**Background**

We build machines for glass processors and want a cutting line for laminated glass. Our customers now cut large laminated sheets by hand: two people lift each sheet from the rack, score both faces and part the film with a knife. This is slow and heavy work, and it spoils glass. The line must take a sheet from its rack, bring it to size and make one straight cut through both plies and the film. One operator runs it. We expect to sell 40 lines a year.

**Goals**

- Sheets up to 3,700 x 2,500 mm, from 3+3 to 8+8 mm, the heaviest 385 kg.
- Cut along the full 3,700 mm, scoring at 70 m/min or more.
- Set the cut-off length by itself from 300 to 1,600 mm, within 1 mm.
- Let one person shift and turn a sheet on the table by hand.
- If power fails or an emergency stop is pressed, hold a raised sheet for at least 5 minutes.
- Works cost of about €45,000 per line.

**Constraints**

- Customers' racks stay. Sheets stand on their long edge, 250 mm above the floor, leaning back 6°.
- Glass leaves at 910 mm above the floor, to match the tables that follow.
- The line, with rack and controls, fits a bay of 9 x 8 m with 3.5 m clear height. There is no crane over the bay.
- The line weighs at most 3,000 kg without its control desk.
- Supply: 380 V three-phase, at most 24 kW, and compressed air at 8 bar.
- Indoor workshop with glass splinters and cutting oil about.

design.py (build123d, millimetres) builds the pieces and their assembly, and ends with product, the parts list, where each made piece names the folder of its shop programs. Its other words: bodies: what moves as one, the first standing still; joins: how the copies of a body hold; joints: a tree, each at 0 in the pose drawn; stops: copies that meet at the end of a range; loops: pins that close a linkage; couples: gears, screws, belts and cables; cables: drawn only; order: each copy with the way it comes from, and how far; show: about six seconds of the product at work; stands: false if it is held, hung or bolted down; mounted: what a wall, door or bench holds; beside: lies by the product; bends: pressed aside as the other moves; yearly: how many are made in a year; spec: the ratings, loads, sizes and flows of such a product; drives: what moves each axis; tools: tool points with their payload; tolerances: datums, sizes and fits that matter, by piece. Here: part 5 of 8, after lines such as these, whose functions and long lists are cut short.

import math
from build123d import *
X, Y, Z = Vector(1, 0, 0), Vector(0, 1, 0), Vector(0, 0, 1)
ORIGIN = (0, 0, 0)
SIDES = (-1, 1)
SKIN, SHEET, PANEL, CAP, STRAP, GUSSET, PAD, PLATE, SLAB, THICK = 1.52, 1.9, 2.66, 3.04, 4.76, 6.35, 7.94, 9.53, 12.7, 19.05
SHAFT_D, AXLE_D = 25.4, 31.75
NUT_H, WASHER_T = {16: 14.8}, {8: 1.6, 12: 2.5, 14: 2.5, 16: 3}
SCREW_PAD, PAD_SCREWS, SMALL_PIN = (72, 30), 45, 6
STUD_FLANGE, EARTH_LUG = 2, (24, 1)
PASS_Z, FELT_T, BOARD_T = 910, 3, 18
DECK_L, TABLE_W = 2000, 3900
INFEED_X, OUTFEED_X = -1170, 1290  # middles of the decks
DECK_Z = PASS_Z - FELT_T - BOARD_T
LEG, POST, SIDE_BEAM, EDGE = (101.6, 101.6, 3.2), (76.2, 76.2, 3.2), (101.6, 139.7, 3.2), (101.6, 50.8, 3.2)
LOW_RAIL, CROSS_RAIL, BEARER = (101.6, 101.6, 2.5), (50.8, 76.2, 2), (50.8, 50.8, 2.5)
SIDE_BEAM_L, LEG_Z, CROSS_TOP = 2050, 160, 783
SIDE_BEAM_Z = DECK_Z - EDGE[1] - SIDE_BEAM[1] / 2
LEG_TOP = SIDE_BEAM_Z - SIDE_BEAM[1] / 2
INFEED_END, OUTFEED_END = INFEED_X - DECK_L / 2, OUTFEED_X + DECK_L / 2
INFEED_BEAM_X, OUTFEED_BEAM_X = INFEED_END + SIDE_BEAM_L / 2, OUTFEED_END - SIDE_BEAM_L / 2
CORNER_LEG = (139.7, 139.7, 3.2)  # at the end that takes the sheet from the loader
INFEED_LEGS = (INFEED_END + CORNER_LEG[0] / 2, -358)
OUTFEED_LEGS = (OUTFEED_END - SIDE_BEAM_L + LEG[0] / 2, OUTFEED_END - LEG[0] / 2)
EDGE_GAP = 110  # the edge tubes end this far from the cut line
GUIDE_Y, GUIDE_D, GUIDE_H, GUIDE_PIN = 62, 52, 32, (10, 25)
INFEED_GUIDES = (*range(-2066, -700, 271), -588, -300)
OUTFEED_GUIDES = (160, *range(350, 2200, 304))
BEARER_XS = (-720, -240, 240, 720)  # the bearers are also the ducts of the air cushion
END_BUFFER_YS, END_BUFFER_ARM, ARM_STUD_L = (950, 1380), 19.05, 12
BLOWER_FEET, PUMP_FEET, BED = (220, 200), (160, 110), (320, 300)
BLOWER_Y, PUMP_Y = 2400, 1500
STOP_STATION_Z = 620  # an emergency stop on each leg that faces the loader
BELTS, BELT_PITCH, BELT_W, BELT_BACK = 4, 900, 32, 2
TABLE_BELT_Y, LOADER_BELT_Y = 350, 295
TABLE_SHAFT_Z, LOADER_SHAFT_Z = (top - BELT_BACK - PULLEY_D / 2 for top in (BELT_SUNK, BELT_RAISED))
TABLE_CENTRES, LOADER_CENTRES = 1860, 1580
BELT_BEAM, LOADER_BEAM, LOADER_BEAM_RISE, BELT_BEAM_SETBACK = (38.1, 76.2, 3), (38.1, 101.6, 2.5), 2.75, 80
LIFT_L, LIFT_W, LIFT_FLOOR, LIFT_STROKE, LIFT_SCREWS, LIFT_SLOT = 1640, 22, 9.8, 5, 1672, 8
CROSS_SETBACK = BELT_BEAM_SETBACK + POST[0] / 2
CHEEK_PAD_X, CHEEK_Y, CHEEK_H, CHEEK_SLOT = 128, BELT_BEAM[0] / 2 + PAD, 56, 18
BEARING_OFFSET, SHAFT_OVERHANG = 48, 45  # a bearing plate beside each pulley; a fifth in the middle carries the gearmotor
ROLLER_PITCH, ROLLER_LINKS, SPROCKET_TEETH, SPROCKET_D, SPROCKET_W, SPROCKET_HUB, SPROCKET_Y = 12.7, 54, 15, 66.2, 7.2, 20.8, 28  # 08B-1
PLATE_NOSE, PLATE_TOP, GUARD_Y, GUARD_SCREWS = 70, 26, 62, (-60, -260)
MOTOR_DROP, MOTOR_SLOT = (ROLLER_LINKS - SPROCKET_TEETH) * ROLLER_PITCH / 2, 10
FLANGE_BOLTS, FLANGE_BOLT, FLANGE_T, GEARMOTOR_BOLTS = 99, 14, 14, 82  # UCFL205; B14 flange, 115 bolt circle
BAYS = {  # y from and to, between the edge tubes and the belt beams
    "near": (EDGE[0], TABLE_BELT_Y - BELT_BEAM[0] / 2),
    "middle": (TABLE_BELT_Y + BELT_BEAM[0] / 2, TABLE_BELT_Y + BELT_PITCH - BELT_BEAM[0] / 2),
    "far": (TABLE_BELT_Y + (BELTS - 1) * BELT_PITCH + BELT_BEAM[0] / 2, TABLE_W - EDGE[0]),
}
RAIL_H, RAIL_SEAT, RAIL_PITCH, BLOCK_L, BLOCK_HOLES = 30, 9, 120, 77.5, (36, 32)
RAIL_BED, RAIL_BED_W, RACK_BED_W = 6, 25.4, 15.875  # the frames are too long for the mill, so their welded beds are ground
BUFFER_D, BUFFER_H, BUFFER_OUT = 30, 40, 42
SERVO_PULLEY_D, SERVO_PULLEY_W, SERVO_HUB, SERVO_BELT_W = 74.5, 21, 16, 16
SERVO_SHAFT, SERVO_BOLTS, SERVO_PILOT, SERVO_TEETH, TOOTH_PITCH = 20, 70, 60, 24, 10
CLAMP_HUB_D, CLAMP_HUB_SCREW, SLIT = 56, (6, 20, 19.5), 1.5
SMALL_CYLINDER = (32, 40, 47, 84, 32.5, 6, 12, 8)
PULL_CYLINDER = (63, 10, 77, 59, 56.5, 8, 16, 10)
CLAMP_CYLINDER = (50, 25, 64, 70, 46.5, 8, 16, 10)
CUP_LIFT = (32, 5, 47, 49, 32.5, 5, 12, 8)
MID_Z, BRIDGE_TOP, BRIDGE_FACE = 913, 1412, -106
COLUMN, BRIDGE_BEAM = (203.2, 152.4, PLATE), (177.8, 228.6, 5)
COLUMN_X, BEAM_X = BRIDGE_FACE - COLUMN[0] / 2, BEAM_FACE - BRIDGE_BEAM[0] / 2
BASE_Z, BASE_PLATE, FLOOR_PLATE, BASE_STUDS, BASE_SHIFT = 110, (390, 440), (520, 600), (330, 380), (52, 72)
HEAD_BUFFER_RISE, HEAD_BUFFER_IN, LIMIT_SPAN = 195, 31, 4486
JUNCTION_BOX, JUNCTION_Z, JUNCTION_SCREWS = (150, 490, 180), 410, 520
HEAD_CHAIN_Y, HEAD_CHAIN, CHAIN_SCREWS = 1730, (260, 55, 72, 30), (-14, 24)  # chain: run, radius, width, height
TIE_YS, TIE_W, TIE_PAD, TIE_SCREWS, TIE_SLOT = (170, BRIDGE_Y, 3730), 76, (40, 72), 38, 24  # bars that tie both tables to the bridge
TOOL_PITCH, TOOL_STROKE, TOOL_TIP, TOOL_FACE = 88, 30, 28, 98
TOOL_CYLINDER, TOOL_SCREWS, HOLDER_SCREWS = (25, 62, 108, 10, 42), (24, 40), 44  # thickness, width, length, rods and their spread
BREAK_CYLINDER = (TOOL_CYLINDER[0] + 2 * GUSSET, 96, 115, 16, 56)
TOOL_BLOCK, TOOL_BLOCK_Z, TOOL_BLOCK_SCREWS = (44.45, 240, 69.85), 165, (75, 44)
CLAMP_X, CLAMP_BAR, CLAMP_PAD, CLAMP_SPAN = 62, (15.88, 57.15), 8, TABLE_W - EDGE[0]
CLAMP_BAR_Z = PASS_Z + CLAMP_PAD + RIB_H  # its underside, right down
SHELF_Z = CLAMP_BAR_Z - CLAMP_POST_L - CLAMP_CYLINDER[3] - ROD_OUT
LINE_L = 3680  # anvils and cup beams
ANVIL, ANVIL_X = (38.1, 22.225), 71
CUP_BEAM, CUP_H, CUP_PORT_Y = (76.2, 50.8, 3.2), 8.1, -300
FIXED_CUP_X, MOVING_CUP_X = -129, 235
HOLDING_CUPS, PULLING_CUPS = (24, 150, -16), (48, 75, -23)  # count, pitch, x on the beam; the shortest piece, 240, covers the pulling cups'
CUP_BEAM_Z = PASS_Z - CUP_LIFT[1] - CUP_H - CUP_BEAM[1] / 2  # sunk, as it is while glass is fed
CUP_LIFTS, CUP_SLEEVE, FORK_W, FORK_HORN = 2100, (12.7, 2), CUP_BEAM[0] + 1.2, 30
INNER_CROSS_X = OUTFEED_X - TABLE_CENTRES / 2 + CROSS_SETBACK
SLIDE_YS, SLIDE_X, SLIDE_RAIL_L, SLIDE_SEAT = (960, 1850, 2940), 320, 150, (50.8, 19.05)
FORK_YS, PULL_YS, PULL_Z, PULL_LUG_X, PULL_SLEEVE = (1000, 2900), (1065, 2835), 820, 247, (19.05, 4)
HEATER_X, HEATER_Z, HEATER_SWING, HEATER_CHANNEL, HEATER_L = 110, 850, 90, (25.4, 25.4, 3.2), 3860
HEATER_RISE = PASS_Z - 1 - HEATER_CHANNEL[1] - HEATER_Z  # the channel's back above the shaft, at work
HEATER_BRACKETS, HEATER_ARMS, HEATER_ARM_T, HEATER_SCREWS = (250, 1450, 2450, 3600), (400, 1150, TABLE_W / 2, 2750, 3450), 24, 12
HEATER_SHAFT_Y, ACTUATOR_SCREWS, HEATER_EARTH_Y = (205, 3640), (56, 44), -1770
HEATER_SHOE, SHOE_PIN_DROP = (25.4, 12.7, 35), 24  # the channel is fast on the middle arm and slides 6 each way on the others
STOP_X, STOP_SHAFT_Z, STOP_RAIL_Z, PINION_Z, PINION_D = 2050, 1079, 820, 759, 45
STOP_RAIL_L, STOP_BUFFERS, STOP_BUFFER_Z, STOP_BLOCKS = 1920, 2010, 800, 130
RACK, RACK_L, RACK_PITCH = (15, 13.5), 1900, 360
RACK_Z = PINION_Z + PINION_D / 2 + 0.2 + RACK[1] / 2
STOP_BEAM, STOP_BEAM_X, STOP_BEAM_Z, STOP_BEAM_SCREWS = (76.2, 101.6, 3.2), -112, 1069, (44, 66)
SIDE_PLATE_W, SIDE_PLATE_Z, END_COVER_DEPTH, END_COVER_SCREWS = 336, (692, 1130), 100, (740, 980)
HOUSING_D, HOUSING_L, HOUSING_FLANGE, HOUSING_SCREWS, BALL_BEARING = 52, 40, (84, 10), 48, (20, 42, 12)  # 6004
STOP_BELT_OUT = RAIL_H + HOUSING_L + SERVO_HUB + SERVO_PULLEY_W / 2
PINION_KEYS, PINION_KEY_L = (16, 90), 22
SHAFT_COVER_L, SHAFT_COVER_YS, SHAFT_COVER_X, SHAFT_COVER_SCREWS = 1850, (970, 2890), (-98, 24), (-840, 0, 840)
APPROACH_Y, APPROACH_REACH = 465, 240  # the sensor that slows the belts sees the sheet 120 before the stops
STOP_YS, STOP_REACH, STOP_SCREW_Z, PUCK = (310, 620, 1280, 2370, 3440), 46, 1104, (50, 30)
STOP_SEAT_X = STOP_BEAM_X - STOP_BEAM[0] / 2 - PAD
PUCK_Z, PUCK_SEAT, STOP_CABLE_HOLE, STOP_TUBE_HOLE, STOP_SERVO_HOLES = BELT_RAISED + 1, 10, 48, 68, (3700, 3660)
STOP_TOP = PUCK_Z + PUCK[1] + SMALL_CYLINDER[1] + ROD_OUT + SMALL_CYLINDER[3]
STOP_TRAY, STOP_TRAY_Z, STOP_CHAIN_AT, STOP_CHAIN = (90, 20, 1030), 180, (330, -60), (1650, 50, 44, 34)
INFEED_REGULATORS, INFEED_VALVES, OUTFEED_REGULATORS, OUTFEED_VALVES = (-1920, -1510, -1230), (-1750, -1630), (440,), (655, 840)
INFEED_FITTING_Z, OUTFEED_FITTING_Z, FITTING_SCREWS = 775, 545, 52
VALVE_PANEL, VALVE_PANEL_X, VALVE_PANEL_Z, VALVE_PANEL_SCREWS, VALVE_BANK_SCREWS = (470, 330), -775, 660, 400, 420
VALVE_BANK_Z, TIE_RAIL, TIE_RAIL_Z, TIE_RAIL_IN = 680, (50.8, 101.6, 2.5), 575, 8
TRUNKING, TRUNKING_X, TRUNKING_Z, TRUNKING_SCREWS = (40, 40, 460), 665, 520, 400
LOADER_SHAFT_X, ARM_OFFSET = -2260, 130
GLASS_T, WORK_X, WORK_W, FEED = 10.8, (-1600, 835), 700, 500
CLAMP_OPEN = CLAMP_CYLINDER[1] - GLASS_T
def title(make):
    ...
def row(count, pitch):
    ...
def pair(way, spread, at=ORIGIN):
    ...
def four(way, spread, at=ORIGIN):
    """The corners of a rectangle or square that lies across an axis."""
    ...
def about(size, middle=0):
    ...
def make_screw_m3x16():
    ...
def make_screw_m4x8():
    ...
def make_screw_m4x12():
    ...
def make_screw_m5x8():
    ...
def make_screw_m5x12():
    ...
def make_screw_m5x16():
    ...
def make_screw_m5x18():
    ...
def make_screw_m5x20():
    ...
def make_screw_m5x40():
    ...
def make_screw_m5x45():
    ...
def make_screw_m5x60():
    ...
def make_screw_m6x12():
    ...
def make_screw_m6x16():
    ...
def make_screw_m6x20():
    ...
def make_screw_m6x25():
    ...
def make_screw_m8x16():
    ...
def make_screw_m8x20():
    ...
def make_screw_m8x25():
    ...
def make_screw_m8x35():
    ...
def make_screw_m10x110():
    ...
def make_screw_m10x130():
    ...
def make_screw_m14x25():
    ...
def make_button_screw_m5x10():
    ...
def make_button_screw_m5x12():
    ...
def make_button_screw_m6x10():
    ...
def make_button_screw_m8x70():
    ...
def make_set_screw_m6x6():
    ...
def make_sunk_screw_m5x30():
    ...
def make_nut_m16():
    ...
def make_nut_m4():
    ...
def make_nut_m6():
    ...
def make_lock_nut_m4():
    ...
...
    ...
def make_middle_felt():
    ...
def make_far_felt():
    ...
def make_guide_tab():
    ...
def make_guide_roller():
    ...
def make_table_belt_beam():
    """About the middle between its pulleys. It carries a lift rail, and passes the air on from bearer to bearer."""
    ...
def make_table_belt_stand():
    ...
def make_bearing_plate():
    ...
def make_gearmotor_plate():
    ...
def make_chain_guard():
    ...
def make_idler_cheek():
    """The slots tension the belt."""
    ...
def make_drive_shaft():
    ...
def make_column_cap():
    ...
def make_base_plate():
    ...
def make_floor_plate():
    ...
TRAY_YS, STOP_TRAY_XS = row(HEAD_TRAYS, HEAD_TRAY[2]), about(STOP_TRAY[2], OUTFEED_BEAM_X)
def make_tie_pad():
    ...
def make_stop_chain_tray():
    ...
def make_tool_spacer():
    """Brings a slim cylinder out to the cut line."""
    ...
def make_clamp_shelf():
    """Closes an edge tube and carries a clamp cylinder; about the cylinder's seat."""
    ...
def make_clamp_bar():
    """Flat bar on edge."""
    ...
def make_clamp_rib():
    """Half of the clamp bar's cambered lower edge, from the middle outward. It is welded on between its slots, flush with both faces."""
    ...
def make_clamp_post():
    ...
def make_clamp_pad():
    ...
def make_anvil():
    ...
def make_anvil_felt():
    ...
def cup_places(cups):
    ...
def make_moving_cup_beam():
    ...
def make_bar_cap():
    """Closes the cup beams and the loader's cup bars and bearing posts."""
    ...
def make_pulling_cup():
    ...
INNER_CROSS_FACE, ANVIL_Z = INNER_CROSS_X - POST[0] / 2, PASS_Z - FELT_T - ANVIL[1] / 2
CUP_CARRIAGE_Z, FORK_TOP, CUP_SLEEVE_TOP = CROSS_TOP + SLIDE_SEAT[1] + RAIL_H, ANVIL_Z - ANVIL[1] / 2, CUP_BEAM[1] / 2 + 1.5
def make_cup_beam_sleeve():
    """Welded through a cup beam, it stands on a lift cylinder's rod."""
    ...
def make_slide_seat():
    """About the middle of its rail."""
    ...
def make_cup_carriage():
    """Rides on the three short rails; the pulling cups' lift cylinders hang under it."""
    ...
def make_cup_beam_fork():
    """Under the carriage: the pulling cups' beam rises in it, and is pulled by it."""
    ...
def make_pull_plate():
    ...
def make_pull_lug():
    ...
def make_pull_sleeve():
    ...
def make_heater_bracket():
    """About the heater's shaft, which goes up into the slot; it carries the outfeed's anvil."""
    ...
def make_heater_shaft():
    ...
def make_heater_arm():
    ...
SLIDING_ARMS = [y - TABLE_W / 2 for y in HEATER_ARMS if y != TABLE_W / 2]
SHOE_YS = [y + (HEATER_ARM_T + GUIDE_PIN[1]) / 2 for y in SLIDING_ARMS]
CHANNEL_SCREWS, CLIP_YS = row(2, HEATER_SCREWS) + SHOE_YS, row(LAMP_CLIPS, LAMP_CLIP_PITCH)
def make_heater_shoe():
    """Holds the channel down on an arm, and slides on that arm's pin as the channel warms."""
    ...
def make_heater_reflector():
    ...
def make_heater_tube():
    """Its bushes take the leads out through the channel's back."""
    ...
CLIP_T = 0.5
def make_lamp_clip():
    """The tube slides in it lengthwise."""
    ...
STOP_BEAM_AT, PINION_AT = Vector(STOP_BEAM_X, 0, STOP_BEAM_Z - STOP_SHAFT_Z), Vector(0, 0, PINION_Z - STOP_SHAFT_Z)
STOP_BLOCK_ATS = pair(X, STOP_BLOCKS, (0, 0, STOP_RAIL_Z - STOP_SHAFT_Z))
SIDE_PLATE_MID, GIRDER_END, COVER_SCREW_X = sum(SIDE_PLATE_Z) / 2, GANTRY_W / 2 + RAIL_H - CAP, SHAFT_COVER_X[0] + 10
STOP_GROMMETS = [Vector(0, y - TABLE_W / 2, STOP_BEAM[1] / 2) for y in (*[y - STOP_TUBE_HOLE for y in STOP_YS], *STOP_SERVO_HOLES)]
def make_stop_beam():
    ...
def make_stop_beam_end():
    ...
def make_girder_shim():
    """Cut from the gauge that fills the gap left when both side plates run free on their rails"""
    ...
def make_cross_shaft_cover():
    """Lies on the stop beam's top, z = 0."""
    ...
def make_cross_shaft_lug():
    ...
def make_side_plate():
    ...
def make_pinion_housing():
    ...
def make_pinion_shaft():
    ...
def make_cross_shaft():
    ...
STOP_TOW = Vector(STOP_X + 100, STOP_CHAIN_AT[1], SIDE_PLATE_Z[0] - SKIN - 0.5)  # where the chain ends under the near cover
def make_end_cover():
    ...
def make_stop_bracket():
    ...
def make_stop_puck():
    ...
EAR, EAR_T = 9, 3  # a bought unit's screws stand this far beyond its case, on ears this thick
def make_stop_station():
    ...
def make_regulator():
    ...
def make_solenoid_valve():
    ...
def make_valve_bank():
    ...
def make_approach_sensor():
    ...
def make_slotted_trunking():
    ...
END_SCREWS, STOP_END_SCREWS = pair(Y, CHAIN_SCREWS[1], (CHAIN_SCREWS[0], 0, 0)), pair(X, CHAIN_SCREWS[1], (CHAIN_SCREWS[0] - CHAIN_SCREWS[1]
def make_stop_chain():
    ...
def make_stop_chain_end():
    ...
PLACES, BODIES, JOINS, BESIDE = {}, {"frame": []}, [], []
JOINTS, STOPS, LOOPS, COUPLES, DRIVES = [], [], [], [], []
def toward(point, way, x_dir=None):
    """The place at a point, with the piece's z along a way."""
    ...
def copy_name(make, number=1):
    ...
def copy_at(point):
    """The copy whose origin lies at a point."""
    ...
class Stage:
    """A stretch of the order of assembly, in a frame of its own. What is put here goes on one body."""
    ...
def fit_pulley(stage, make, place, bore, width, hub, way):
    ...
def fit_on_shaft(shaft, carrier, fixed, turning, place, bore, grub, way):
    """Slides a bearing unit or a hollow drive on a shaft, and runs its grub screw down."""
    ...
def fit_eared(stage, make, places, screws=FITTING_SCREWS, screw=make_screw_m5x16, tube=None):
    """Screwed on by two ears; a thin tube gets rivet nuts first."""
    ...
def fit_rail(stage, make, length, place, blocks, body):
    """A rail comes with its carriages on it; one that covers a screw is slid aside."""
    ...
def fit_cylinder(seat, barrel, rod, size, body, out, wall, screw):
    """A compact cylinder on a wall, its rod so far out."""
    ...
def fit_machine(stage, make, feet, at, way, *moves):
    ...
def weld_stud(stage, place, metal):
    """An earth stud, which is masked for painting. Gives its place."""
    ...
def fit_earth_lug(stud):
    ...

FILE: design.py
class Conveyor:
    """Four belts on one drive shaft; sense is the way along x from the shaft to the idlers."""

    def __init__(self, name, shaft_x, shaft_z, sense, centres, first_y):
        self.name, self.centres = name, centres
        turn = Rot(0, 0, 90 - 90 * sense)
        self.belt_ys = [first_y + k * BELT_PITCH for k in range(BELTS)]
        self.belts = [Pos(shaft_x, y, shaft_z) * turn for y in self.belt_ys]
        self.middle = Pos(shaft_x, sum(self.belt_ys) / BELTS, shaft_z) * turn
        beside = [(y, -math.copysign(1, y)) for y in row(BELTS, BELT_PITCH)]  # each pulley, and the way from it to the middle
        self.plates = [self.middle * Pos(0, y + s * (BEARING_OFFSET + PLATE / 2) - PLATE / 2, 0) for y, s in beside]
        self.post_ys = [(self.middle * Pos(0, y + s * (POST[1] + 1), 0)).position.Y for y, s in beside]
        self.bearings = [self.middle * toward((0, y + s * (BEARING_OFFSET + PLATE), 0), Y * s) for y, s in beside] + [self.middle * toward(ORIGIN, -Y)]
        self.idlers = [place * Pos(centres, 0, 0) * Rot(0, 0, 180) for place in self.belts]
        self.cross_xs = (shaft_x + sense * CROSS_SETBACK, shaft_x + sense * (centres - CROSS_SETBACK))

    def weld(self, stage, make_beam, make_stand, under_drive, under_idlers, under_bearings):
        beams = []
        for place, idler, first, second in zip(self.belts, self.idlers, under_drive, under_idlers):
            belt = stage.at(place)
            stands = belt.put(make_stand, Pos(BELT_BEAM_SETBACK, 0, 0), weld=[first])
            stands += belt.put(make_stand, Pos(self.centres - BELT_BEAM_SETBACK + GUSSET, 0, 0), weld=[second])
            beams += belt.put(make_beam, Pos(self.centres / 2, 0, 0), weld=stands)
            for s in SIDES:
                stage.at(idler).screw(make_screw_pad, [(CHEEK_PAD_X, s * BELT_BEAM[0] / 2, 0)], Y * s, weld=beams[-1:])
        for place, under in zip(self.plates, under_bearings):
            stage.put(make_bearing_plate, place, weld=[under])
        stage.put(make_gearmotor_plate, self.middle, weld=under_bearings[-1:])
        return beams

    def fit(self, stage, make_belt, make_pulley, make_idler, make_axle):
        shaft = stage.aside(body=f"{self.name} belts")
        bar = shaft.put(make_drive_shaft, self.middle)
        shaft.joint("hinge", stage.body, Y, self.middle.position)
        seats = [*self.belts, self.middle * Pos(0, SPROCKET_Y, 0), *self.bearings]
        pulleys, middle = {}, self.middle.position.Y
        for k, seat in sorted(enumerate(seats), key=lambda item: abs(item[1].position.Y - middle)):
            end = Y * math.copysign(1, seat.position.Y - middle)
            if k < BELTS:
                pulleys[k] = shaft.put(make_pulley, seat * toward(ORIGIN, Y), way=end)
                shaft.at(seat).screw(make_small_cross_pin, [(0, PULLEY_PIN_Z, 0)], Z, 60, press=bar)
            elif k == BELTS:
                pulleys[k] = shaft.put(make_shaft_sprocket, seat * toward(ORIGIN, Y), way=end)
                shaft.at(seat).screw(make_small_cross_pin, [(0, SPROCKET_PIN_Z, 0)], Z, 60, press=bar)
            else:
                fit_on_shaft(shaft, stage.body, make_flange_bearing, make_flange_bearing_ring, seat, SHAFT_D, FLANGE_GRUB, end)
        stage.bring(f"{self.name} drive shaft", shaft)
        for place in self.bearings:
            stage.at(place).screw(make_screw_m14x25, pair(X, FLANGE_BOLTS, (0, 0, FLANGE_T)), Z)

        motor = stage.at(self.middle * Pos(0, 0, -MOTOR_DROP))
        output = motor.at(body=f"{self.name} gearmotor")
        by = motor.put(make_belt_gearmotor, toward(ORIGIN, Y, -X), way=-Y, travel=100) + output.put(make_belt_gearmotor_shaft, toward(ORIGIN, Y), way=None)
        motor.screw(make_washer_m8, four(Y, GEARMOTOR_BOLTS, (0, PLATE, 0)), Y)
        motor.screw(make_screw_m8x25, four(Y, GEARMOTOR_BOLTS, (0, PLATE + WASHER_T[8], 0)), Y)
        driver = fit_pulley(output, make_motor_sprocket, toward((0, SPROCKET_Y, 0), Y), SHAFT_D, SPROCKET_W, SPROCKET_HUB, Y)
        output.joint("hinge", stage.body, Y)
        lay_belt(motor, make_roller_chain, toward((0, SPROCKET_Y, 0), Y, Z), output.body, shaft.body, driver + pulleys[BELTS])
        shaft.drive(by, 92, 160, 420)
        plate = stage.at(self.middle)
        plate.put(make_chain_guard, way=-X, travel=150)
        plate.screw(make_button_screw_m5x10, [(-PLATE_NOSE - SKIN, PLATE / 2, z) for z in GUARD_SCREWS], -X)

        for k, place in enumerate(self.belts):
            end = stage.at(self.idlers[k])
            for s in SIDES:
                end.put(make_idler_cheek, Pos(0, s * (CHEEK_Y + STRAP / 2), 0), way=Y * s)
                end.screw(make_screw_m6x12, pair(X, PAD_SCREWS, (CHEEK_PAD_X, s * (CHEEK_Y + STRAP), 0)), Y * s)
            wheel = end.at(body=f"{self.name} idler {k + 1}")
            end.put(make_axle, toward(ORIGIN, Y))
            idler = wheel.put(make_idler, toward(ORIGIN, Y), way=None)
            for s in SIDES:
                end.screw(make_screw_m8x16, [(0, s * (CHEEK_Y + STRAP), 0)], Y * s)
            wheel.joint("hinge", stage.body, Y)
            lay_belt(stage, make_belt, place * toward(ORIGIN, Y), wheel.body, shaft.body, idler + pulleys[k])


def lay_belt(stage, make, place, follows, drive, wheels):
    belt = stage.put(make, place)
    stage.steps[-1] = {"put": belt, "in_place": "wound"}  # threaded and joined, or, if endless, slid on with its second pulley
    COUPLES.append({"follows": follows, "drive": drive, "between": wheels, "belt": belt[0]})
    return belt


INFEED = Conveyor("infeed", INFEED_X - TABLE_CENTRES / 2, TABLE_SHAFT_Z, 1, TABLE_CENTRES, TABLE_BELT_Y)
OUTFEED = Conveyor("outfeed", OUTFEED_X + TABLE_CENTRES / 2, TABLE_SHAFT_Z, -1, TABLE_CENTRES, TABLE_BELT_Y)
LOADER = Conveyor("loader", LOADER_SHAFT_X, LOADER_SHAFT_Z, -1, LOADER_CENTRES, LOADER_BELT_Y)
TABLE_SIDES = (LEG[1] / 2, TABLE_W - LEG[1] / 2)
LOW_RAIL_Z = LEG_Z + LOW_RAIL[1] / 2
BED_Z, BEARER_Z = LOW_RAIL_Z + CROSS_RAIL[1] / 2, DECK_Z - BEARER[1] / 2
FEED_AT = Vector(BEARER_XS[1], TABLE_BELT_Y + 2.5 * BELT_PITCH, DECK_Z - BEARER[1])  # the blower's hose, from the deck's middle
DECK_BAYS = [("near", sum(BAYS["near"]) / 2), *[("middle", sum(BAYS["middle"]) / 2 + k * BELT_PITCH) for k in range(BELTS - 1)], ("far", sum(BAYS["far"]) / 2)]


def leg_section(x):
    return CORNER_LEG if x == INFEED_LEGS[0] else LEG


def leg_y(x, side_y):
    """Every leg stands flush with its table's side."""
    return side_y + math.copysign(leg_section(x)[1] - LEG[1], TABLE_W / 2 - side_y) / 2


def weld_table(table, conveyor, deck_x, leg_xs, beam_x, guides, make_low_rail, make_side_beam, make_edge_tube):
    """The frame that both tables share. Gives its earth stud, low rails, legs, side beams, cross rails and cross beams."""
    side = math.copysign(1, deck_x)
    low_rails, beams, legs, cross_rails, cross_beams = [], [], [], [], []
    for y in TABLE_SIDES:
        low_rails += table.put(make_low_rail, Pos(sum(leg_xs) / 2 + (leg_section(leg_xs[0])[0] - LEG[0]) / 4, y, LOW_RAIL_Z))
        tops = []
        for x in leg_xs:
            corner, foot = leg_section(x) is CORNER_LEG, Pos(x, leg_y(x, y), LEG_Z)
            legs += table.put(make_corner_leg if corner else make_table_leg, foot, weld=low_rails[-1:])
            table.put(make_corner_foot_plate if corner else make_foot_plate, foot, way=-Z, weld=legs[-1:])
            tops += table.put(make_corner_leg_cap, Pos(x, leg_y(x, y), LEG_TOP - CAP), weld=legs[-1:]) if corner else legs[-1:]
        beams += table.put(make_side_beam, Pos(beam_x, y, SIDE_BEAM_Z) * Rot(0, 0, 180 * (y > TABLE_W / 2)), weld=tops)
    for x in conveyor.cross_xs:
        leg = table.put(make_middle_leg, Pos(x, TABLE_W / 2, LEG_Z))
        table.put(make_foot_plate, Pos(x, TABLE_W / 2, LEG_Z), way=-Z, weld=leg)
        ends = legs[1::2] if abs(x - leg_xs[1]) < LEG[0] / 2 else low_rails
        for s, end in zip(SIDES, ends):
            cross_rails += table.put(make_cross_rail, Pos(x, TABLE_W / 2 + s * (TABLE_W + POST[1] - 2 * LEG[1]) / 4, LOW_RAIL_Z), weld=leg + [end])
        cross_beams += table.put(make_cross_beam, Pos(x, TABLE_W / 2, CROSS_TOP - POST[1] / 2), weld=beams + leg)
    table.put(make_blower_bed, Pos(conveyor.cross_xs[0], BLOWER_Y, BED_Z), way=X, weld=cross_rails[1:2])
    for y in TIE_YS:
        table.put(make_tie_pad, Pos(conveyor.cross_xs[1], y, BED_Z), way=X * -side, weld=[cross_rails[2 + (y > TABLE_W / 2)]])
    edges = []
    for y, beam in zip(TABLE_SIDES, beams):
        edges += table.put(make_edge_tube, Pos(side * EDGE_GAP, y, DECK_Z - EDGE[1] / 2), weld=[beam])
        table.screw(make_side_cap, [(deck_x + side * DECK_L / 2, y, (LEG_TOP + DECK_Z) / 2)], X * side, weld=[beam, edges[-1]])
        if side < 0:
            table.put(make_clamp_shelf, Pos(-CLAMP_X, y, SHELF_Z) * Rot(0, 0, 180), way=X, weld=edges[-1:])
        else:
            table.screw(make_edge_tube_cap, [(EDGE_GAP, y, DECK_Z - EDGE[1] / 2)], -X, weld=edges[-1:])
    table.put(make_guide_tab, *[Pos(x, GUIDE_Y, DECK_Z) for x in guides], weld=edges[:1])
    belt_beams = conveyor.weld(table, make_table_belt_beam, make_table_belt_stand, cross_beams[:1] * BELTS, cross_beams[1:] * BELTS, cross_beams[:1] * len(conveyor.bearings))
    walls = [edges[0], *belt_beams, edges[1]]
    for k, (bay, y) in enumerate(DECK_BAYS):
        fed = [FEED_AT.X] * (abs(y - FEED_AT.Y) < 1)
        make = {"near": make_near_bearer, "middle": make_middle_bearer, "far": make_far_bearer}[bay]
        table.put(make, *[Pos(deck_x + x, y, BEARER_Z) for x in BEARER_XS if x not in fed], weld=walls[k:k + 2])
        for x in fed:
            duct = table.put(make_feed_bearer, Pos(deck_x + x, y, BEARER_Z), weld=walls[k:k + 2])
            table.put(make_air_spigot, Pos(FEED_AT + X * deck_x), way=-Z, weld=duct)
    stud = weld_stud(table, toward((sum(leg_xs) / 2, LOW_RAIL[0], LOW_RAIL_Z), Y, -Z), low_rails[:1])
    return stud, low_rails, legs, beams, cross_rails, cross_beams


def fit_table(table, conveyor, deck_x, leg_xs, stud):
    """Feet, lift rails, belts and blower."""
    fit_earth_lug(stud)
    feet = [(x, leg_y(x, y)) for x in leg_xs for y in TABLE_SIDES] + [(x, TABLE_W / 2) for x in conveyor.cross_xs]
    for k, (x, y) in enumerate(feet):
        foot = table.aside(Pos(x, y, 0))
        foot.put(make_foot)
        foot.put(make_nut_m16, Pos(0, 0, LEG_Z - THICK - NUT_H[16]))
        table.bring(f"{conveyor.name} foot {k + 1}", foot, -Z)
    for k, y in enumerate(conveyor.belt_ys, 1):
        seat = table.at(Pos(deck_x, y, TABLE_SHAFT_Z + BELT_BEAM[1] / 2))
        lift = seat.at(body=f"{conveyor.name} belt lift {k}")
        rail = seat.put(make_lift_channel) + lift.put(make_lift_strip, way=None)
        seat.screw(make_screw_m3x16, pair(X, LIFT_SCREWS, (0, 0, LIFT_FLOOR)), Z)
        lift.air_slide(table.body, Z, (0, 0, LIFT_FLOOR), (0, LIFT_STROKE), rail, 3000, 10)
    conveyor.fit(table, make_table_belt, make_table_pulley, make_table_idler, make_table_idler_axle)
    table.put(make_air_cuff, Pos(FEED_AT + X * deck_x), way=-Z, clamp=[copy_name(make_air_spigot, len(PLACES[make_air_spigot]))])
    fit_machine(table, make_blower, BLOWER_FEET, (conveyor.cross_xs[0], BLOWER_Y, BED_Z), X * math.copysign(1, leg_xs[0]))


def cover_table(table, name, deck_x, guides):
    """Boards, felt and edge rollers."""
    panels = {"near": (make_near_board, make_near_felt), "middle": (make_middle_board, make_middle_felt), "far": (make_far_board, make_far_felt)}
    for bay, y in DECK_BAYS:
        deck = table.at(Pos(deck_x, y, DECK_Z))
        for x in BEARER_XS:
            deck.screw(make_rivet_nut, [(x, v, 0) for v in board_screws(bay)], Z, crimp=copy_at((deck_x + x, y, BEARER_Z)))
        board = deck.put(panels[bay][0])
        deck.screw(make_sunk_screw_m5x30, [(x, v, BOARD_T) for x in BEARER_XS for v in board_screws(bay)], Z)
        deck.put(panels[bay][1], Pos(0, 0, BOARD_T), glue=board)
    for k, x in enumerate(guides):
        roller = table.at(Pos(x, GUIDE_Y, DECK_Z + PAD + 0.05), f"{name} edge roller {k + 1}")
        roller.put(make_guide_roller, way=None if k else Z)
        roller.joint("hinge", table.body, Z)
    table.screw(make_guide_pin, [(x, GUIDE_Y, DECK_Z + PAD + GUIDE_PIN[1]) for x in guides], Z)


def fit_clamp_cylinders(table):
    clamp = table.at(body="infeed clamp")
    for y, turn in zip(TABLE_SIDES, (0, 180)):
        seat = table.at(Pos(-CLAMP_X, y, SHELF_Z) * Rot(0, 0, turn))
        cylinder = fit_cylinder(seat, make_clamp_cylinder, make_clamp_cylinder_rod, CLAMP_CYLINDER, clamp.body, GLASS_T, GUSSET, make_screw_m8x16)
    clamp.air_slide(table.body, Z, (-CLAMP_X, y, SHELF_Z + 50), (-GLASS_T, CLAMP_OPEN), cylinder, 2140, 100)


def fit_clamp_bar(line):
    bar = line.aside(Pos(-CLAMP_X, TABLE_W / 2, CLAMP_BAR_Z + GLASS_T), "infeed clamp")
    flat = bar.put(make_clamp_bar)
    ribs = [bar.put(make_clamp_rib, Rot(0, 0, turn), way=-Z, weld=flat)[0] for turn in (0, 180)]
    JOINS.append([*ribs, "weld"])
    bar.put(make_clamp_post, *[Pos(at) for at in pair(Y, CLAMP_SPAN)], way=-Z, weld=flat)
    bar.put(make_clamp_pad, way=-Z, glue=ribs)
    line.bring("clamp bar", bar)
    line.at(bar.frame, bar.body).screw(make_screw_m10x110, pair(Y, CLAMP_SPAN, (0, 0, CLAMP_BAR[1])), Z)


def fit_trunking(stage, make, place, screws, tube=None):
    seat = stage.at(place)
    if tube:
        seat.screw(make_rivet_nut, [(x, 0, 0) for x in screws], Z, crimp=tube)
    seat.put(make)
    seat.screw(make_screw_m5x16 if tube else make_screw_m5x8, [(x, 0, 1.5) for x in screws], Z)

def infeed_table():
    table = Stage()
    stud, _, legs, beams, *_ = weld_table(table, INFEED, INFEED_X, INFEED_LEGS, INFEED_BEAM_X, INFEED_GUIDES, make_infeed_low_rail, make_infeed_side_beam, make_infeed_edge_tube)
    stations = [table.at(toward((INFEED_END, y, STOP_STATION_Z), -X)) for y in TABLE_SIDES]
    for station, leg in zip(stations, legs[::2]):
        station.put(make_screw_pad, weld=[leg])
    fit_table(table, INFEED, INFEED_X, INFEED_LEGS, stud)
    for station in stations:
        station.put(make_stop_station, Pos(0, 0, PAD))
        station.screw(make_screw_m6x12, pair(X, PAD_SCREWS, (0, 0, PAD + 5)), Z)
    cover_table(table, "infeed", INFEED_X, INFEED_GUIDES)
    fit_clamp_cylinders(table)
    panel = table.aside(Pos(VALVE_PANEL_X, 0, VALVE_PANEL_Z))
    panel.screw(make_clinch_nut, VALVE_PANEL_NUTS, Y, press=panel.put(make_valve_panel))
    table.screw(make_rivet_nut, VALVE_PANEL_HOLES, -Y, crimp=beams[:1])
    table.bring("valve panel", panel, -Y)
    table.screw(make_screw_m5x16, [p - Y * PANEL for p in VALVE_PANEL_HOLES], -Y)
    fit_eared(table, make_valve_bank, [toward((VALVE_PANEL_X, -PANEL, VALVE_BANK_Z), -Y)], VALVE_BANK_SCREWS, make_screw_m5x8)
    fit_trunking(table, make_slotted_trunking, toward((VALVE_PANEL_X, -PANEL, TRUNKING_Z), -Y), row(2, TRUNKING_SCREWS))
    fit_eared(table, make_regulator, [toward((x, 0, INFEED_FITTING_Z), -Y) for x in INFEED_REGULATORS], tube=beams[:1])
    fit_eared(table, make_solenoid_valve, [toward((x, 0, INFEED_FITTING_Z), -Y) for x in INFEED_VALVES], tube=beams[:1])
    return table


def fit_cup_row(stage, name, make_beam, make_cup, pattern, x, hung):
    """Two short cylinders, hung under a plate or standing on one, sink a row of cups while the glass moves."""
    lifts, stroke, length = pair(Y, CUP_LIFTS, (x, TABLE_W / 2, CUP_CARRIAGE_Z)), CUP_LIFT[1], CUP_LIFT[3]
    for at in lifts:
        seat = stage.at(Pos(at - Z * length) * Rot(0, 0, -90))
        cylinder = seat.put(make_cup_lift_cylinder, way=-Z if hung else Z) + seat.at(body=name).put(make_cup_lift_rod, way=None)
        seat.screw(make_screw_m5x60, four(Z, CUP_LIFT[4], (0, 0, 0 if hung else length)), -Z if hung else Z)
    cups = stage.aside(Pos(x, TABLE_W / 2, CUP_BEAM_Z), name)
    beam, port = cups.put(make_beam), Pos(0, CUP_PORT_Y, -CUP_BEAM[1] / 2)
    for s in SIDES:
        cups.screw(make_bar_cap, [(0, s * LINE_L / 2, 0)], Y * s, weld=beam)
    cups.screw(make_cup_beam_sleeve, pair(Y, CUP_LIFTS), Z, 80, weld=beam)
    spigot = cups.put(make_vacuum_spigot, port, way=-Z, weld=beam)
    cups.screw(make_cup, cup_places(pattern), Z)
    cups.put(make_vacuum_cuff, port, way=-Z, clamp=spigot)
    stage.bring(name, cups)
    fitted = stage.at(body=name)
    fitted.screw(make_button_screw_m8x70, pair(Y, CUP_LIFTS, (x, TABLE_W / 2, CUP_BEAM_Z + CUP_SLEEVE_TOP)), Z)
    fitted.air_slide(stage.body, Z, lifts[1], (0, stroke), cylinder, 965, 50)


def felt_anvil(stage, x, anvil):
    for y in row(2, LINE_L / 2):
        stage.put(make_anvil_felt, Pos(x, TABLE_W / 2 + y, PASS_Z - FELT_T), glue=anvil)


def fit_heater(table):
    pivot = Pos(HEATER_X, 0, HEATER_Z)
    shaft = table.aside(pivot, "heater")
    parked = shaft.at(Rot(0, -HEATER_SWING, 0))
    bar = parked.put(make_heater_shaft)
    for y in sorted(HEATER_ARMS + HEATER_BRACKETS[:-1]):
        if y in HEATER_ARMS:
            parked.put(make_heater_arm, Pos(0, y, 0), way=Y)
            parked.screw(make_small_cross_pin, [(0, y, 0)], Z, 60, press=bar)
        else:
            fit_on_shaft(shaft, table.body, make_flange_bearing, make_flange_bearing_ring, toward((0, y, 0), -Y), SHAFT_D, FLANGE_GRUB, Y)
    end = HEATER_BRACKETS[-1]
    by = fit_on_shaft(shaft, table.body, make_heater_actuator, make_heater_actuator_sleeve, toward((0, end + PLATE, 0), -Y), SHAFT_D, SLEEVE_GRUB, Y)
    channel = parked.at(Pos(-HEATER_X, TABLE_W / 2, HEATER_RISE))
    channel.put(make_heater_shoe, *[Pos(0, y, 0) for y in SHOE_YS])
    for y in SLIDING_ARMS:
        channel.screw(make_guide_pin, [(0, y + HEATER_ARM_T / 2 + GUIDE_PIN[1], -SHOE_PIN_DROP)], Y)
        channel.by_way_of(Y * 50, Z * 80)
    channel.put(make_heater_reflector)
    channel.screw(make_screw_m5x12, [(0, y, HEATER_CHANNEL[2]) for y in CHANNEL_SCREWS], Z)
    earth = channel.at(toward((0, HEATER_EARTH_Y, 0), -Z, -Y))
    earth.screw(make_button_screw_m6x10, [(0, 0, -HEATER_CHANNEL[2])], -Z)
    earth.put(make_earth_lug)
    earth.screw(make_nut_m6, [(0, 0, EARTH_LUG[1])], Z)
    clips = channel.put(make_lamp_clip, *[Pos(0, y, HEATER_CHANNEL[2]) for y in CLIP_YS])
    channel.screw(make_screw_m4x8, [(0, y, HEATER_CHANNEL[2] + CLIP_T) for y in CLIP_YS], Z)
    channel.screw(make_nut_m4, [(0, y, 0) for y in CLIP_YS], -Z)
    lamp = channel.put(make_heater_tube, Pos(0, 0, HEATER_CHANNEL[2]))
    JOINS.extend([clip, *lamp, "clamp"] for clip in clips)
    table.bring("heater", shaft, -Z)
    for x in row(2, FLANGE_BOLTS):
        table.at(pivot).screw(make_screw_m14x25, [(x, y - FLANGE_T, 0) for y in HEATER_BRACKETS[:-1]], -Y, 60)
    table.at(pivot).screw(make_screw_m6x20, four(Y, ACTUATOR_SCREWS, (0, end, 0)), -Y)
    shaft.joint("hinge", table.body, Y, (0, TABLE_W / 2, 0), (0, HEATER_SWING))
    shaft.drive(by, 17, 22, 90)


def fit_separation(table):
    rail_z = CROSS_TOP + SLIDE_SEAT[1]
    for y in SLIDE_YS:
        fit_rail(table, make_slide_rail, SLIDE_RAIL_L, Pos(SLIDE_X, y, rail_z), [0], "separation")
    for y in PULL_YS:
        seat = table.at(toward((INNER_CROSS_FACE - PLATE, y, PULL_Z), -X, -Y))
        cylinder = fit_cylinder(seat, make_pull_cylinder, make_pull_cylinder_rod, PULL_CYLINDER, "separation", PULL_CYLINDER[1], PLATE, make_screw_m8x20)
    slide = table.aside(body="separation")
    plate = slide.put(make_cup_carriage, Pos(MOVING_CUP_X, TABLE_W / 2, CUP_CARRIAGE_Z))
    slide.put(make_cup_beam_fork, *[Pos(MOVING_CUP_X, y, FORK_TOP) for y in FORK_YS], way=-Z, weld=plate)
    slide.put(make_pull_lug, *[Pos(PULL_LUG_X, y, PULL_Z) for y in PULL_YS], way=-Z, weld=plate)
    fit_cup_row(slide, "pulling cups", make_moving_cup_beam, make_pulling_cup, PULLING_CUPS, MOVING_CUP_X, True)
    table.bring("cup carriage", slide)
    slide = table.at(body="separation")
    slide.screw(make_screw_m5x18, [p for y in SLIDE_YS for p in four(Z, BLOCK_HOLES, (SLIDE_X, y, CUP_CARRIAGE_Z + SLAB))], Z)
    slide.put(make_pull_sleeve, *[Pos(PULL_LUG_X, y, PULL_Z) for y in PULL_YS], way=-Z)
    slide.screw(make_screw_m10x130, [(PULL_LUG_X - PLATE, y, PULL_Z) for y in PULL_YS], -X)
    slide.air_slide(table.body, X, (SLIDE_X, SLIDE_YS[1], rail_z + 15), (0, PULL_CYLINDER[1]), cylinder, 3360, 20)


TABLE_FACES = ((0, -Y), (TABLE_W, Y))
STOP_BUFFER_PLACES = [toward(Vector(OUTFEED_BEAM_X + s * STOP_BUFFERS / 2, y, STOP_BUFFER_Z) + out * BUFFER_OUT, X * -s, out) for y, out in TABLE_FACES for s in SIDES]


def fit_stop_beam(table):
    ends, racks = [(y + out.Y * RAIL_BED, out) for y, out in TABLE_FACES], []
    buffers = [table.at(place).put(make_buffer)[0] for place in STOP_BUFFER_PLACES]
    for y, out in ends:
        along = X * -out.Y
        blocks = [(STOP_X - OUTFEED_BEAM_X + at.X) * along.X for at in STOP_BLOCK_ATS]
        fit_rail(table, make_stop_rail, STOP_RAIL_L, toward((OUTFEED_BEAM_X, y, STOP_RAIL_Z), out, along), blocks, "stop beam")
        racks += table.screw(make_rack, [(OUTFEED_BEAM_X, y, RACK_Z)], out)
        table.screw(make_screw_m5x20, [Vector(OUTFEED_BEAM_X + x, y, RACK_Z) + out * RAIL_SEAT for x in row(6, RACK_PITCH)], out)
    gantry = table.at(Pos(STOP_X, 0, STOP_SHAFT_Z), "stop beam")
    reach = (STOP_BUFFERS - SIDE_PLATE_W) / 2 - BUFFER_H - SKIN
    span = about(2 * reach, OUTFEED_BEAM_X - STOP_X)
    gantry.joint("slide", table.body, X, (0, -15, STOP_RAIL_Z - STOP_SHAFT_Z), span)

    lower_pulleys, pinions = [], []
    for (y, out), name in zip(ends, ("near", "far")):
        side = gantry.aside(Pos(0, y, 0))
        side.put(make_side_plate, Pos(out * (RAIL_H + SLAB / 2) - Y * SLAB / 2))
        housing = side.at(toward(PINION_AT, out))
        spindle = housing.at(body=f"{name} pinion")
        seat = housing.put(make_pinion_housing, Pos(0, 0, RAIL_H))
        housing.screw(make_screw_m6x20, four(Z, HOUSING_SCREWS, (0, 0, RAIL_H + SLAB + HOUSING_FLANGE[1])), Z)
        inner, outer, cartridge = Pos(0, 0, RAIL_H), Pos(0, 0, RAIL_H + HOUSING_L - BALL_BEARING[2]), spindle.aside()
        housing.put(make_bearing_outer_ring, inner, way=-Z, press=seat)
        rings = spindle.put(make_bearing_inner_ring, inner, way=None)
        cartridge.at(body=housing.body).put(make_bearing_outer_ring, outer, press=seat)  # the shaft gets its outer bearing first, on the press's anvil
        rings += cartridge.put(make_bearing_inner_ring, outer, way=None)
        cartridge.put(make_pinion_shaft, travel=80, press=rings)
        spindle.bring(f"{name} pinion shaft", cartridge, Z, 80)
        spindle.put(make_pinion_key, *[toward((0, 0, z), X, Z) for z in PINION_KEYS], way=X)
        pinions += spindle.put(make_pinion, way=-Z)
        spindle.screw(make_set_screw_m6x6, [(0, SERVO_SHAFT / 2 + GRUB_L, PINION_GRUB)], Y)
        lower_pulleys += fit_pulley(spindle, make_servo_pulley, toward((0, 0, STOP_BELT_OUT), -Z), SERVO_SHAFT, SERVO_PULLEY_W, SERVO_HUB, Z)
        spindle.joint("hinge", gantry.body, Z, (0, 0, RAIL_H + HOUSING_L / 2))
        gantry.bring(f"{name} side plate", side, out)
        gantry.screw(make_screw_m5x18, [p for at in STOP_BLOCK_ATS for p in four(Y, BLOCK_HOLES, at + Y * y + out * (RAIL_H + SLAB))], out)
    COUPLES.append({"follows": "near pinion", "drive": gantry.body, "ratio": 360 / (math.pi * PINION_D), "between": [pinions[0], racks[0]], "unit": True})

    girder = gantry.aside(Pos(0, TABLE_W / 2, 0))
    beam = girder.put(make_stop_beam, Pos(STOP_BEAM_AT))
    for _, out in ends:
        girder.put(make_stop_beam_end, Pos(STOP_BEAM_AT + out * (GIRDER_END - PLATE / 2)), way=out, weld=beam)
    girder.put(make_cross_shaft_lug, way=X, weld=beam)
    girder.screw(make_screw_pad, [(STOP_SEAT_X + PAD, y - TABLE_W / 2, STOP_SCREW_Z - STOP_SHAFT_Z) for y in STOP_YS], -X, weld=beam)
    girder.screw(make_grommet, [STOP_BEAM_AT + at for at in STOP_GROMMETS], Z, snap=beam)
    top = STOP_BEAM_AT.Z + STOP_BEAM[1] / 2
    cover_screws = [Vector(COVER_SCREW_X, y + at, top) for y in SHAFT_COVER_YS for at in SHAFT_COVER_SCREWS]
    girder.screw(make_rivet_nut, [p - Y * TABLE_W / 2 for p in cover_screws], Z, crimp=beam)
    fit_eared(girder, make_approach_sensor, [toward((STOP_BEAM_X, APPROACH_Y - TABLE_W / 2, top - STOP_BEAM[1]), -Z, Y)], tube=beam)
    gantry.bring("stop girder", girder)
    for y, out in ends:
        gantry.put(make_girder_shim, Pos(STOP_BEAM_AT + Y * y + out * (RAIL_H - CAP / 2)), travel=120)
        gantry.screw(make_screw_m8x25, four(Y, STOP_BEAM_SCREWS, STOP_BEAM_AT + Y * y + out * (RAIL_H + SLAB)), out)

    shaft = gantry.at(body="stop cross shaft")
    servo = toward((0, ends[1][0] + RAIL_H, 0), Y)
    by = gantry.put(make_stop_servo, servo, way=-Y) + shaft.put(make_stop_servo_sleeve, servo * Rot(0, 0, 180), way=None)
    gantry.at(servo).screw(make_screw_m6x25, four(Z, SERVO_BOLTS, (0, 0, SLAB)), Z)
    bearing_ys = (ends[0][0] - RAIL_H - SLAB, TABLE_W / 2)
    for y in bearing_ys:
        gantry.screw(make_flange_bearing, [(0, y, 0)], -Y)
        shaft.put(make_flange_bearing_ring, toward((0, y, 0), -Y), way=None)
        gantry.screw(make_screw_m14x25, pair(X, FLANGE_BOLTS, (0, y - FLANGE_T, 0)), -Y)
    bar = shaft.put(make_cross_shaft, Pos(0, TABLE_W / 2, 0), way=-Y)
    shaft.screw(make_small_cross_pin, [(0, ends[1][0] + RAIL_H + SLEEVE_GRUB, 0)], Z, 60, press=bar)
    shaft.screw(make_set_screw_m6x6, [(0, y - FLANGE_GRUB, SHAFT_D / 2 + GRUB_L) for y in bearing_ys], Z)
    shaft.joint("hinge", gantry.body, Y, (0, TABLE_W / 2, 0))
    gantry.put(make_cross_shaft_cover, *[Pos(0, y, top) for y in SHAFT_COVER_YS])
    gantry.screw(make_button_screw_m5x12, [p + Z * SKIN for p in cover_screws], Z)
    covers, tow = [], toward(STOP_TOW - gantry.frame.position, -Z)
    for (y, out), lower in zip(ends, lower_pulleys):
        at = Y * y + out * STOP_BELT_OUT
        upper = shaft.put(make_cross_shaft_pulley, toward(at, out), way=out, clamp=bar)
        shaft.at(toward(at, out)).screw(make_screw_m6x20, [CLAMP_HUB_SCREW], X)
        train = ("far pinion", shaft.body, [lower] + upper) if y > 0 else (shaft.body, "near pinion", upper + [lower])
        lay_belt(gantry, make_stop_belt, toward(at, out, -Z), *train)
        face = Vector(0, y, SIDE_PLATE_MID - STOP_SHAFT_Z) + out * (RAIL_H + END_COVER_DEPTH)
        cover = gantry.aside()
        covers += cover.put(make_end_cover, Pos(face) * Rot(0, 0, 180 * (y > 0)), way=out)
        if y < 0:
            cover.at(tow).screw(make_clinch_nut, [at - Z * SKIN for at in STOP_END_SCREWS], -Z, press=covers[-1:])
            gantry.bring("near end cover", cover, out, 120)
        else:
            gantry.steps += cover.steps
        for s in SIDES:
            gantry.screw(make_button_screw_m5x10, [Vector(s * (SIDE_PLATE_W / 2 + SKIN), y, z - STOP_SHAFT_Z) + out * (RAIL_H + SLAB / 2) for z in END_COVER_SCREWS], X * s)
    gantry.put(make_stop_chain_end, tow, way=-X)
    gantry.at(tow).screw(make_screw_m5x8, [at + Z * EAR_T for at in STOP_END_SCREWS], Z)
    gantry.drive(by, 950, 2800, 700)
    for end, buffer in zip(span, buffers):
        gantry.stop(end, [covers[0], buffer])

    stroke = SMALL_CYLINDER[1]
    for k, y in enumerate(STOP_YS):
        place = Pos(STOP_SEAT_X, y, STOP_TOP - STOP_SHAFT_Z)
        unit = gantry.aside(place)
        unit.put(make_stop_bracket)
        puck = unit.at(Pos(-STOP_REACH, 0, PUCK_Z - STOP_TOP), f"stop {k + 1}")
        cylinder = fit_cylinder(unit.at(toward((-STOP_REACH, 0, 0), -Z, -X)), make_stop_cylinder, make_stop_cylinder_rod, SMALL_CYLINDER, puck.body, stroke, PLATE, make_screw_m6x20)
        puck.put(make_stop_puck, way=-Z)
        puck.screw(make_washer_m8, [(0, 0, PUCK_SEAT)], -Z)
        puck.screw(make_screw_m8x35, [(0, 0, PUCK_SEAT - WASHER_T[8])], -Z)
        puck.air_slide(gantry.body, Z, (0, 0, 100), (0, stroke), cylinder, 415, 200)
        gantry.bring(f"stop unit {k + 1}", unit, -X)
        gantry.at(place).screw(make_screw_m6x16, pair(Y, PAD_SCREWS, (-PLATE, 0, STOP_SCREW_Z - STOP_TOP)), -X)


def outfeed_table():
    table = Stage()
    stud, low_rails, legs, beams, cross_rails, cross_beams = weld_table(
        table, OUTFEED, OUTFEED_X, OUTFEED_LEGS, OUTFEED_BEAM_X, OUTFEED_GUIDES, make_outfeed_low_rail, make_outfeed_side_beam, make_outfeed_edge_tube)
    posts = [table.put(make_side_post, Pos(OUTFEED_BEAM_X, y, LEG_Z + LOW_RAIL[1]), way=Y * s, weld=[rail, beam]) for s, y, rail, beam in zip(SIDES, TABLE_SIDES, low_rails, beams)]
    for x, leg in zip(TIE_RAIL_XS, legs):
        table.put(make_tie_rail, Pos(x, LEG[1] - TIE_RAIL[0] / 2 - TIE_RAIL_IN, TIE_RAIL_Z), way=-Y, weld=posts[0] + [leg])
    for (y, out), beam in zip(TABLE_FACES, beams):
        for make, z in ((make_stop_rail_bed, STOP_RAIL_Z), (make_rack_bed, RACK_Z)):
            table.screw(make, [Vector(OUTFEED_BEAM_X, y, z) + out * RAIL_BED], out, weld=[beam])
    for place in STOP_BUFFER_PLACES:
        table.at(place).put(make_buffer_lug, way=X, weld=[beams[place.position.Y > 0]])
    for x in STOP_TRAY_XS:
        table.put(make_stop_chain_tray, Pos(x, -STOP_TRAY[0] / 2, STOP_TRAY_Z), way=-Y, weld=low_rails[:1])
    table.put(make_pump_bed, Pos(INNER_CROSS_X, PUMP_Y, BED_Z), way=-X, weld=cross_rails[2:3])
    table.put(make_slide_seat, *[Pos(SLIDE_X, y, CROSS_TOP + SLIDE_SEAT[1]) for y in SLIDE_YS], weld=cross_beams[1:])
    table.put(make_pull_plate, *[Pos(INNER_CROSS_FACE, y, PULL_Z) for y in PULL_YS], weld=cross_beams[1:])
    brackets = table.put(make_heater_bracket, *[Pos(HEATER_X, y, HEATER_Z) for y in HEATER_BRACKETS], weld=cross_beams[1:])
    anvil = table.put(make_anvil, Pos(ANVIL_X, TABLE_W / 2, ANVIL_Z), weld=brackets)
    arm_ends = [Vector(END_BUFFER_X, y, END_BUFFER_Z) for y in END_BUFFER_YS]
    for at in arm_ends:
        bay_y = min((y for _, y in DECK_BAYS), key=lambda y: abs(y - at.Y))
        table.screw(make_arm_stud, [(ARM_STUD_X, at.Y, at.Z)], X, weld=copy_at((END_BEARER_X, bay_y, BEARER_Z)))
    fit_table(table, OUTFEED, OUTFEED_X, OUTFEED_LEGS, stud)
    table.put(make_end_buffer_arm, *map(Pos, arm_ends), way=X)
    table.screw(make_end_buffer, arm_ends, X)
    fit_machine(table, make_vacuum_pump, PUMP_FEET, (INNER_CROSS_X, PUMP_Y, BED_Z), -X)
    felt_anvil(table, ANVIL_X, anvil)
    fit_separation(table)
    fit_heater(table)
    cover_table(table, "outfeed", OUTFEED_X, OUTFEED_GUIDES)
    face, tie = LEG[1] - TIE_RAIL[0] - TIE_RAIL_IN, [copy_name(make_tie_rail)]
    fit_eared(table, make_regulator, [toward((x, face, OUTFEED_FITTING_Z), -Y) for x in OUTFEED_REGULATORS], tube=tie)
    fit_eared(table, make_solenoid_valve, [toward((x, face, OUTFEED_FITTING_Z), -Y) for x in OUTFEED_VALVES], tube=tie)
    fit_trunking(table, make_slotted_trunking, Pos(TRUNKING_X, TABLE_SIDES[0], LEG_Z + LOW_RAIL[1]), row(2, TRUNKING_SCREWS), low_rails[:1])
    fit_chain(table, make_stop_chain, Pos(*STOP_CHAIN_AT, STOP_TRAY_Z + SHEET), SHEET)
    fit_stop_beam(table)
    return table


def fit_chain(stage, make, place, sheet=0, way=Z):
    """Bolted through a sheet, or else screwed into what lies under it."""
    seat, holes = stage.at(place), pair(Y, CHAIN_SCREWS[1], (CHAIN_SCREWS[0], 0, 0))
    seat.put(make, way=way)
    seat.screw(make_screw_m4x12 if sheet else make_screw_m5x12, [p + Z * EAR_T for p in holes], Z)
    if sheet:
        seat.screw(make_lock_nut_m4, [p - Z * sheet for p in holes], -Z)


def head_buffer(column_y, inward, s):
    return toward((BRIDGE_FACE + BUFFER_OUT, column_y + inward * HEAD_BUFFER_IN, MID_Z + s * HEAD_BUFFER_RISE), Y * inward)


def stand_column(line, make, y, inward):
    middle = Vector(COLUMN_X + BASE_SHIFT[0], y + inward * BASE_SHIFT[1], 0)
    line.put(make_floor_plate, Pos(middle + Z * SLAB / 2))
    line.screw(make_levelling_stud, four(Z, BASE_STUDS, middle + Z * 150.5), Z)
    for z in (SLAB, BASE_Z - NUT_H[16]):
        line.screw(make_nut_m16, four(Z, BASE_STUDS, middle + Z * z), Z)
    post = line.aside()
    tube = post.put(make, Pos(COLUMN_X, y, MID_Z), weld=post.put(make_base_plate, Pos(middle + Z * (BASE_Z + SLAB / 2))))
    post.put(make_column_cap, Pos(COLUMN_X, y, BRIDGE_TOP - CAP), weld=tube)
    lugs = [head_buffer(y, inward, s) for s in SIDES]
    post.put(make_buffer_lug, *lugs, way=X, weld=tube)
    if inward > 0:
        fit_earth_lug(weld_stud(post, toward((COLUMN_X - COLUMN[0] / 2, y - 40, JUNCTION_Z + 320), -X, -Z), tube))
    buffers = post.put(make_buffer, *lugs, way=Y * inward)
    line.bring(title(make).lower(), post)
    line.screw(make_nut_m16, four(Z, BASE_STUDS, middle + Z * (BASE_Z + SLAB)), Z)
    return buffers


def fit_tool(head, name, y, slim=True):
    """A twin-rod cylinder on the tool block. Gives the stage of its slide."""
    barrel, rods, screw, size = (make_tool_cylinder, make_tool_slide, make_screw_m5x40, TOOL_CYLINDER) if slim else (make_breaker_cylinder, make_breaker_slide, make_screw_m5x45, BREAK_CYLINDER)
    newtons, bar = (375, 6) if slim else (1285, 8)
    seat = head.at(Pos(0, y, 0))
    slide = seat.at(body=name)
    if slim:
        seat.put(make_tool_spacer, way=X)
    cylinder = seat.put(barrel, Pos(0, 0, TOOL_FACE), way=X) + slide.put(rods, Pos(0, 0, TOOL_FACE), way=None)
    seat.screw(screw, four(X, TOOL_SCREWS, (size[0] / 2, 0, TOOL_BLOCK_Z)), X)
    slide.air_slide(head.body, -Z, (0, 0, TOOL_BLOCK_Z), (0, TOOL_STROKE), cylinder, newtons, 200, bar)
    return slide
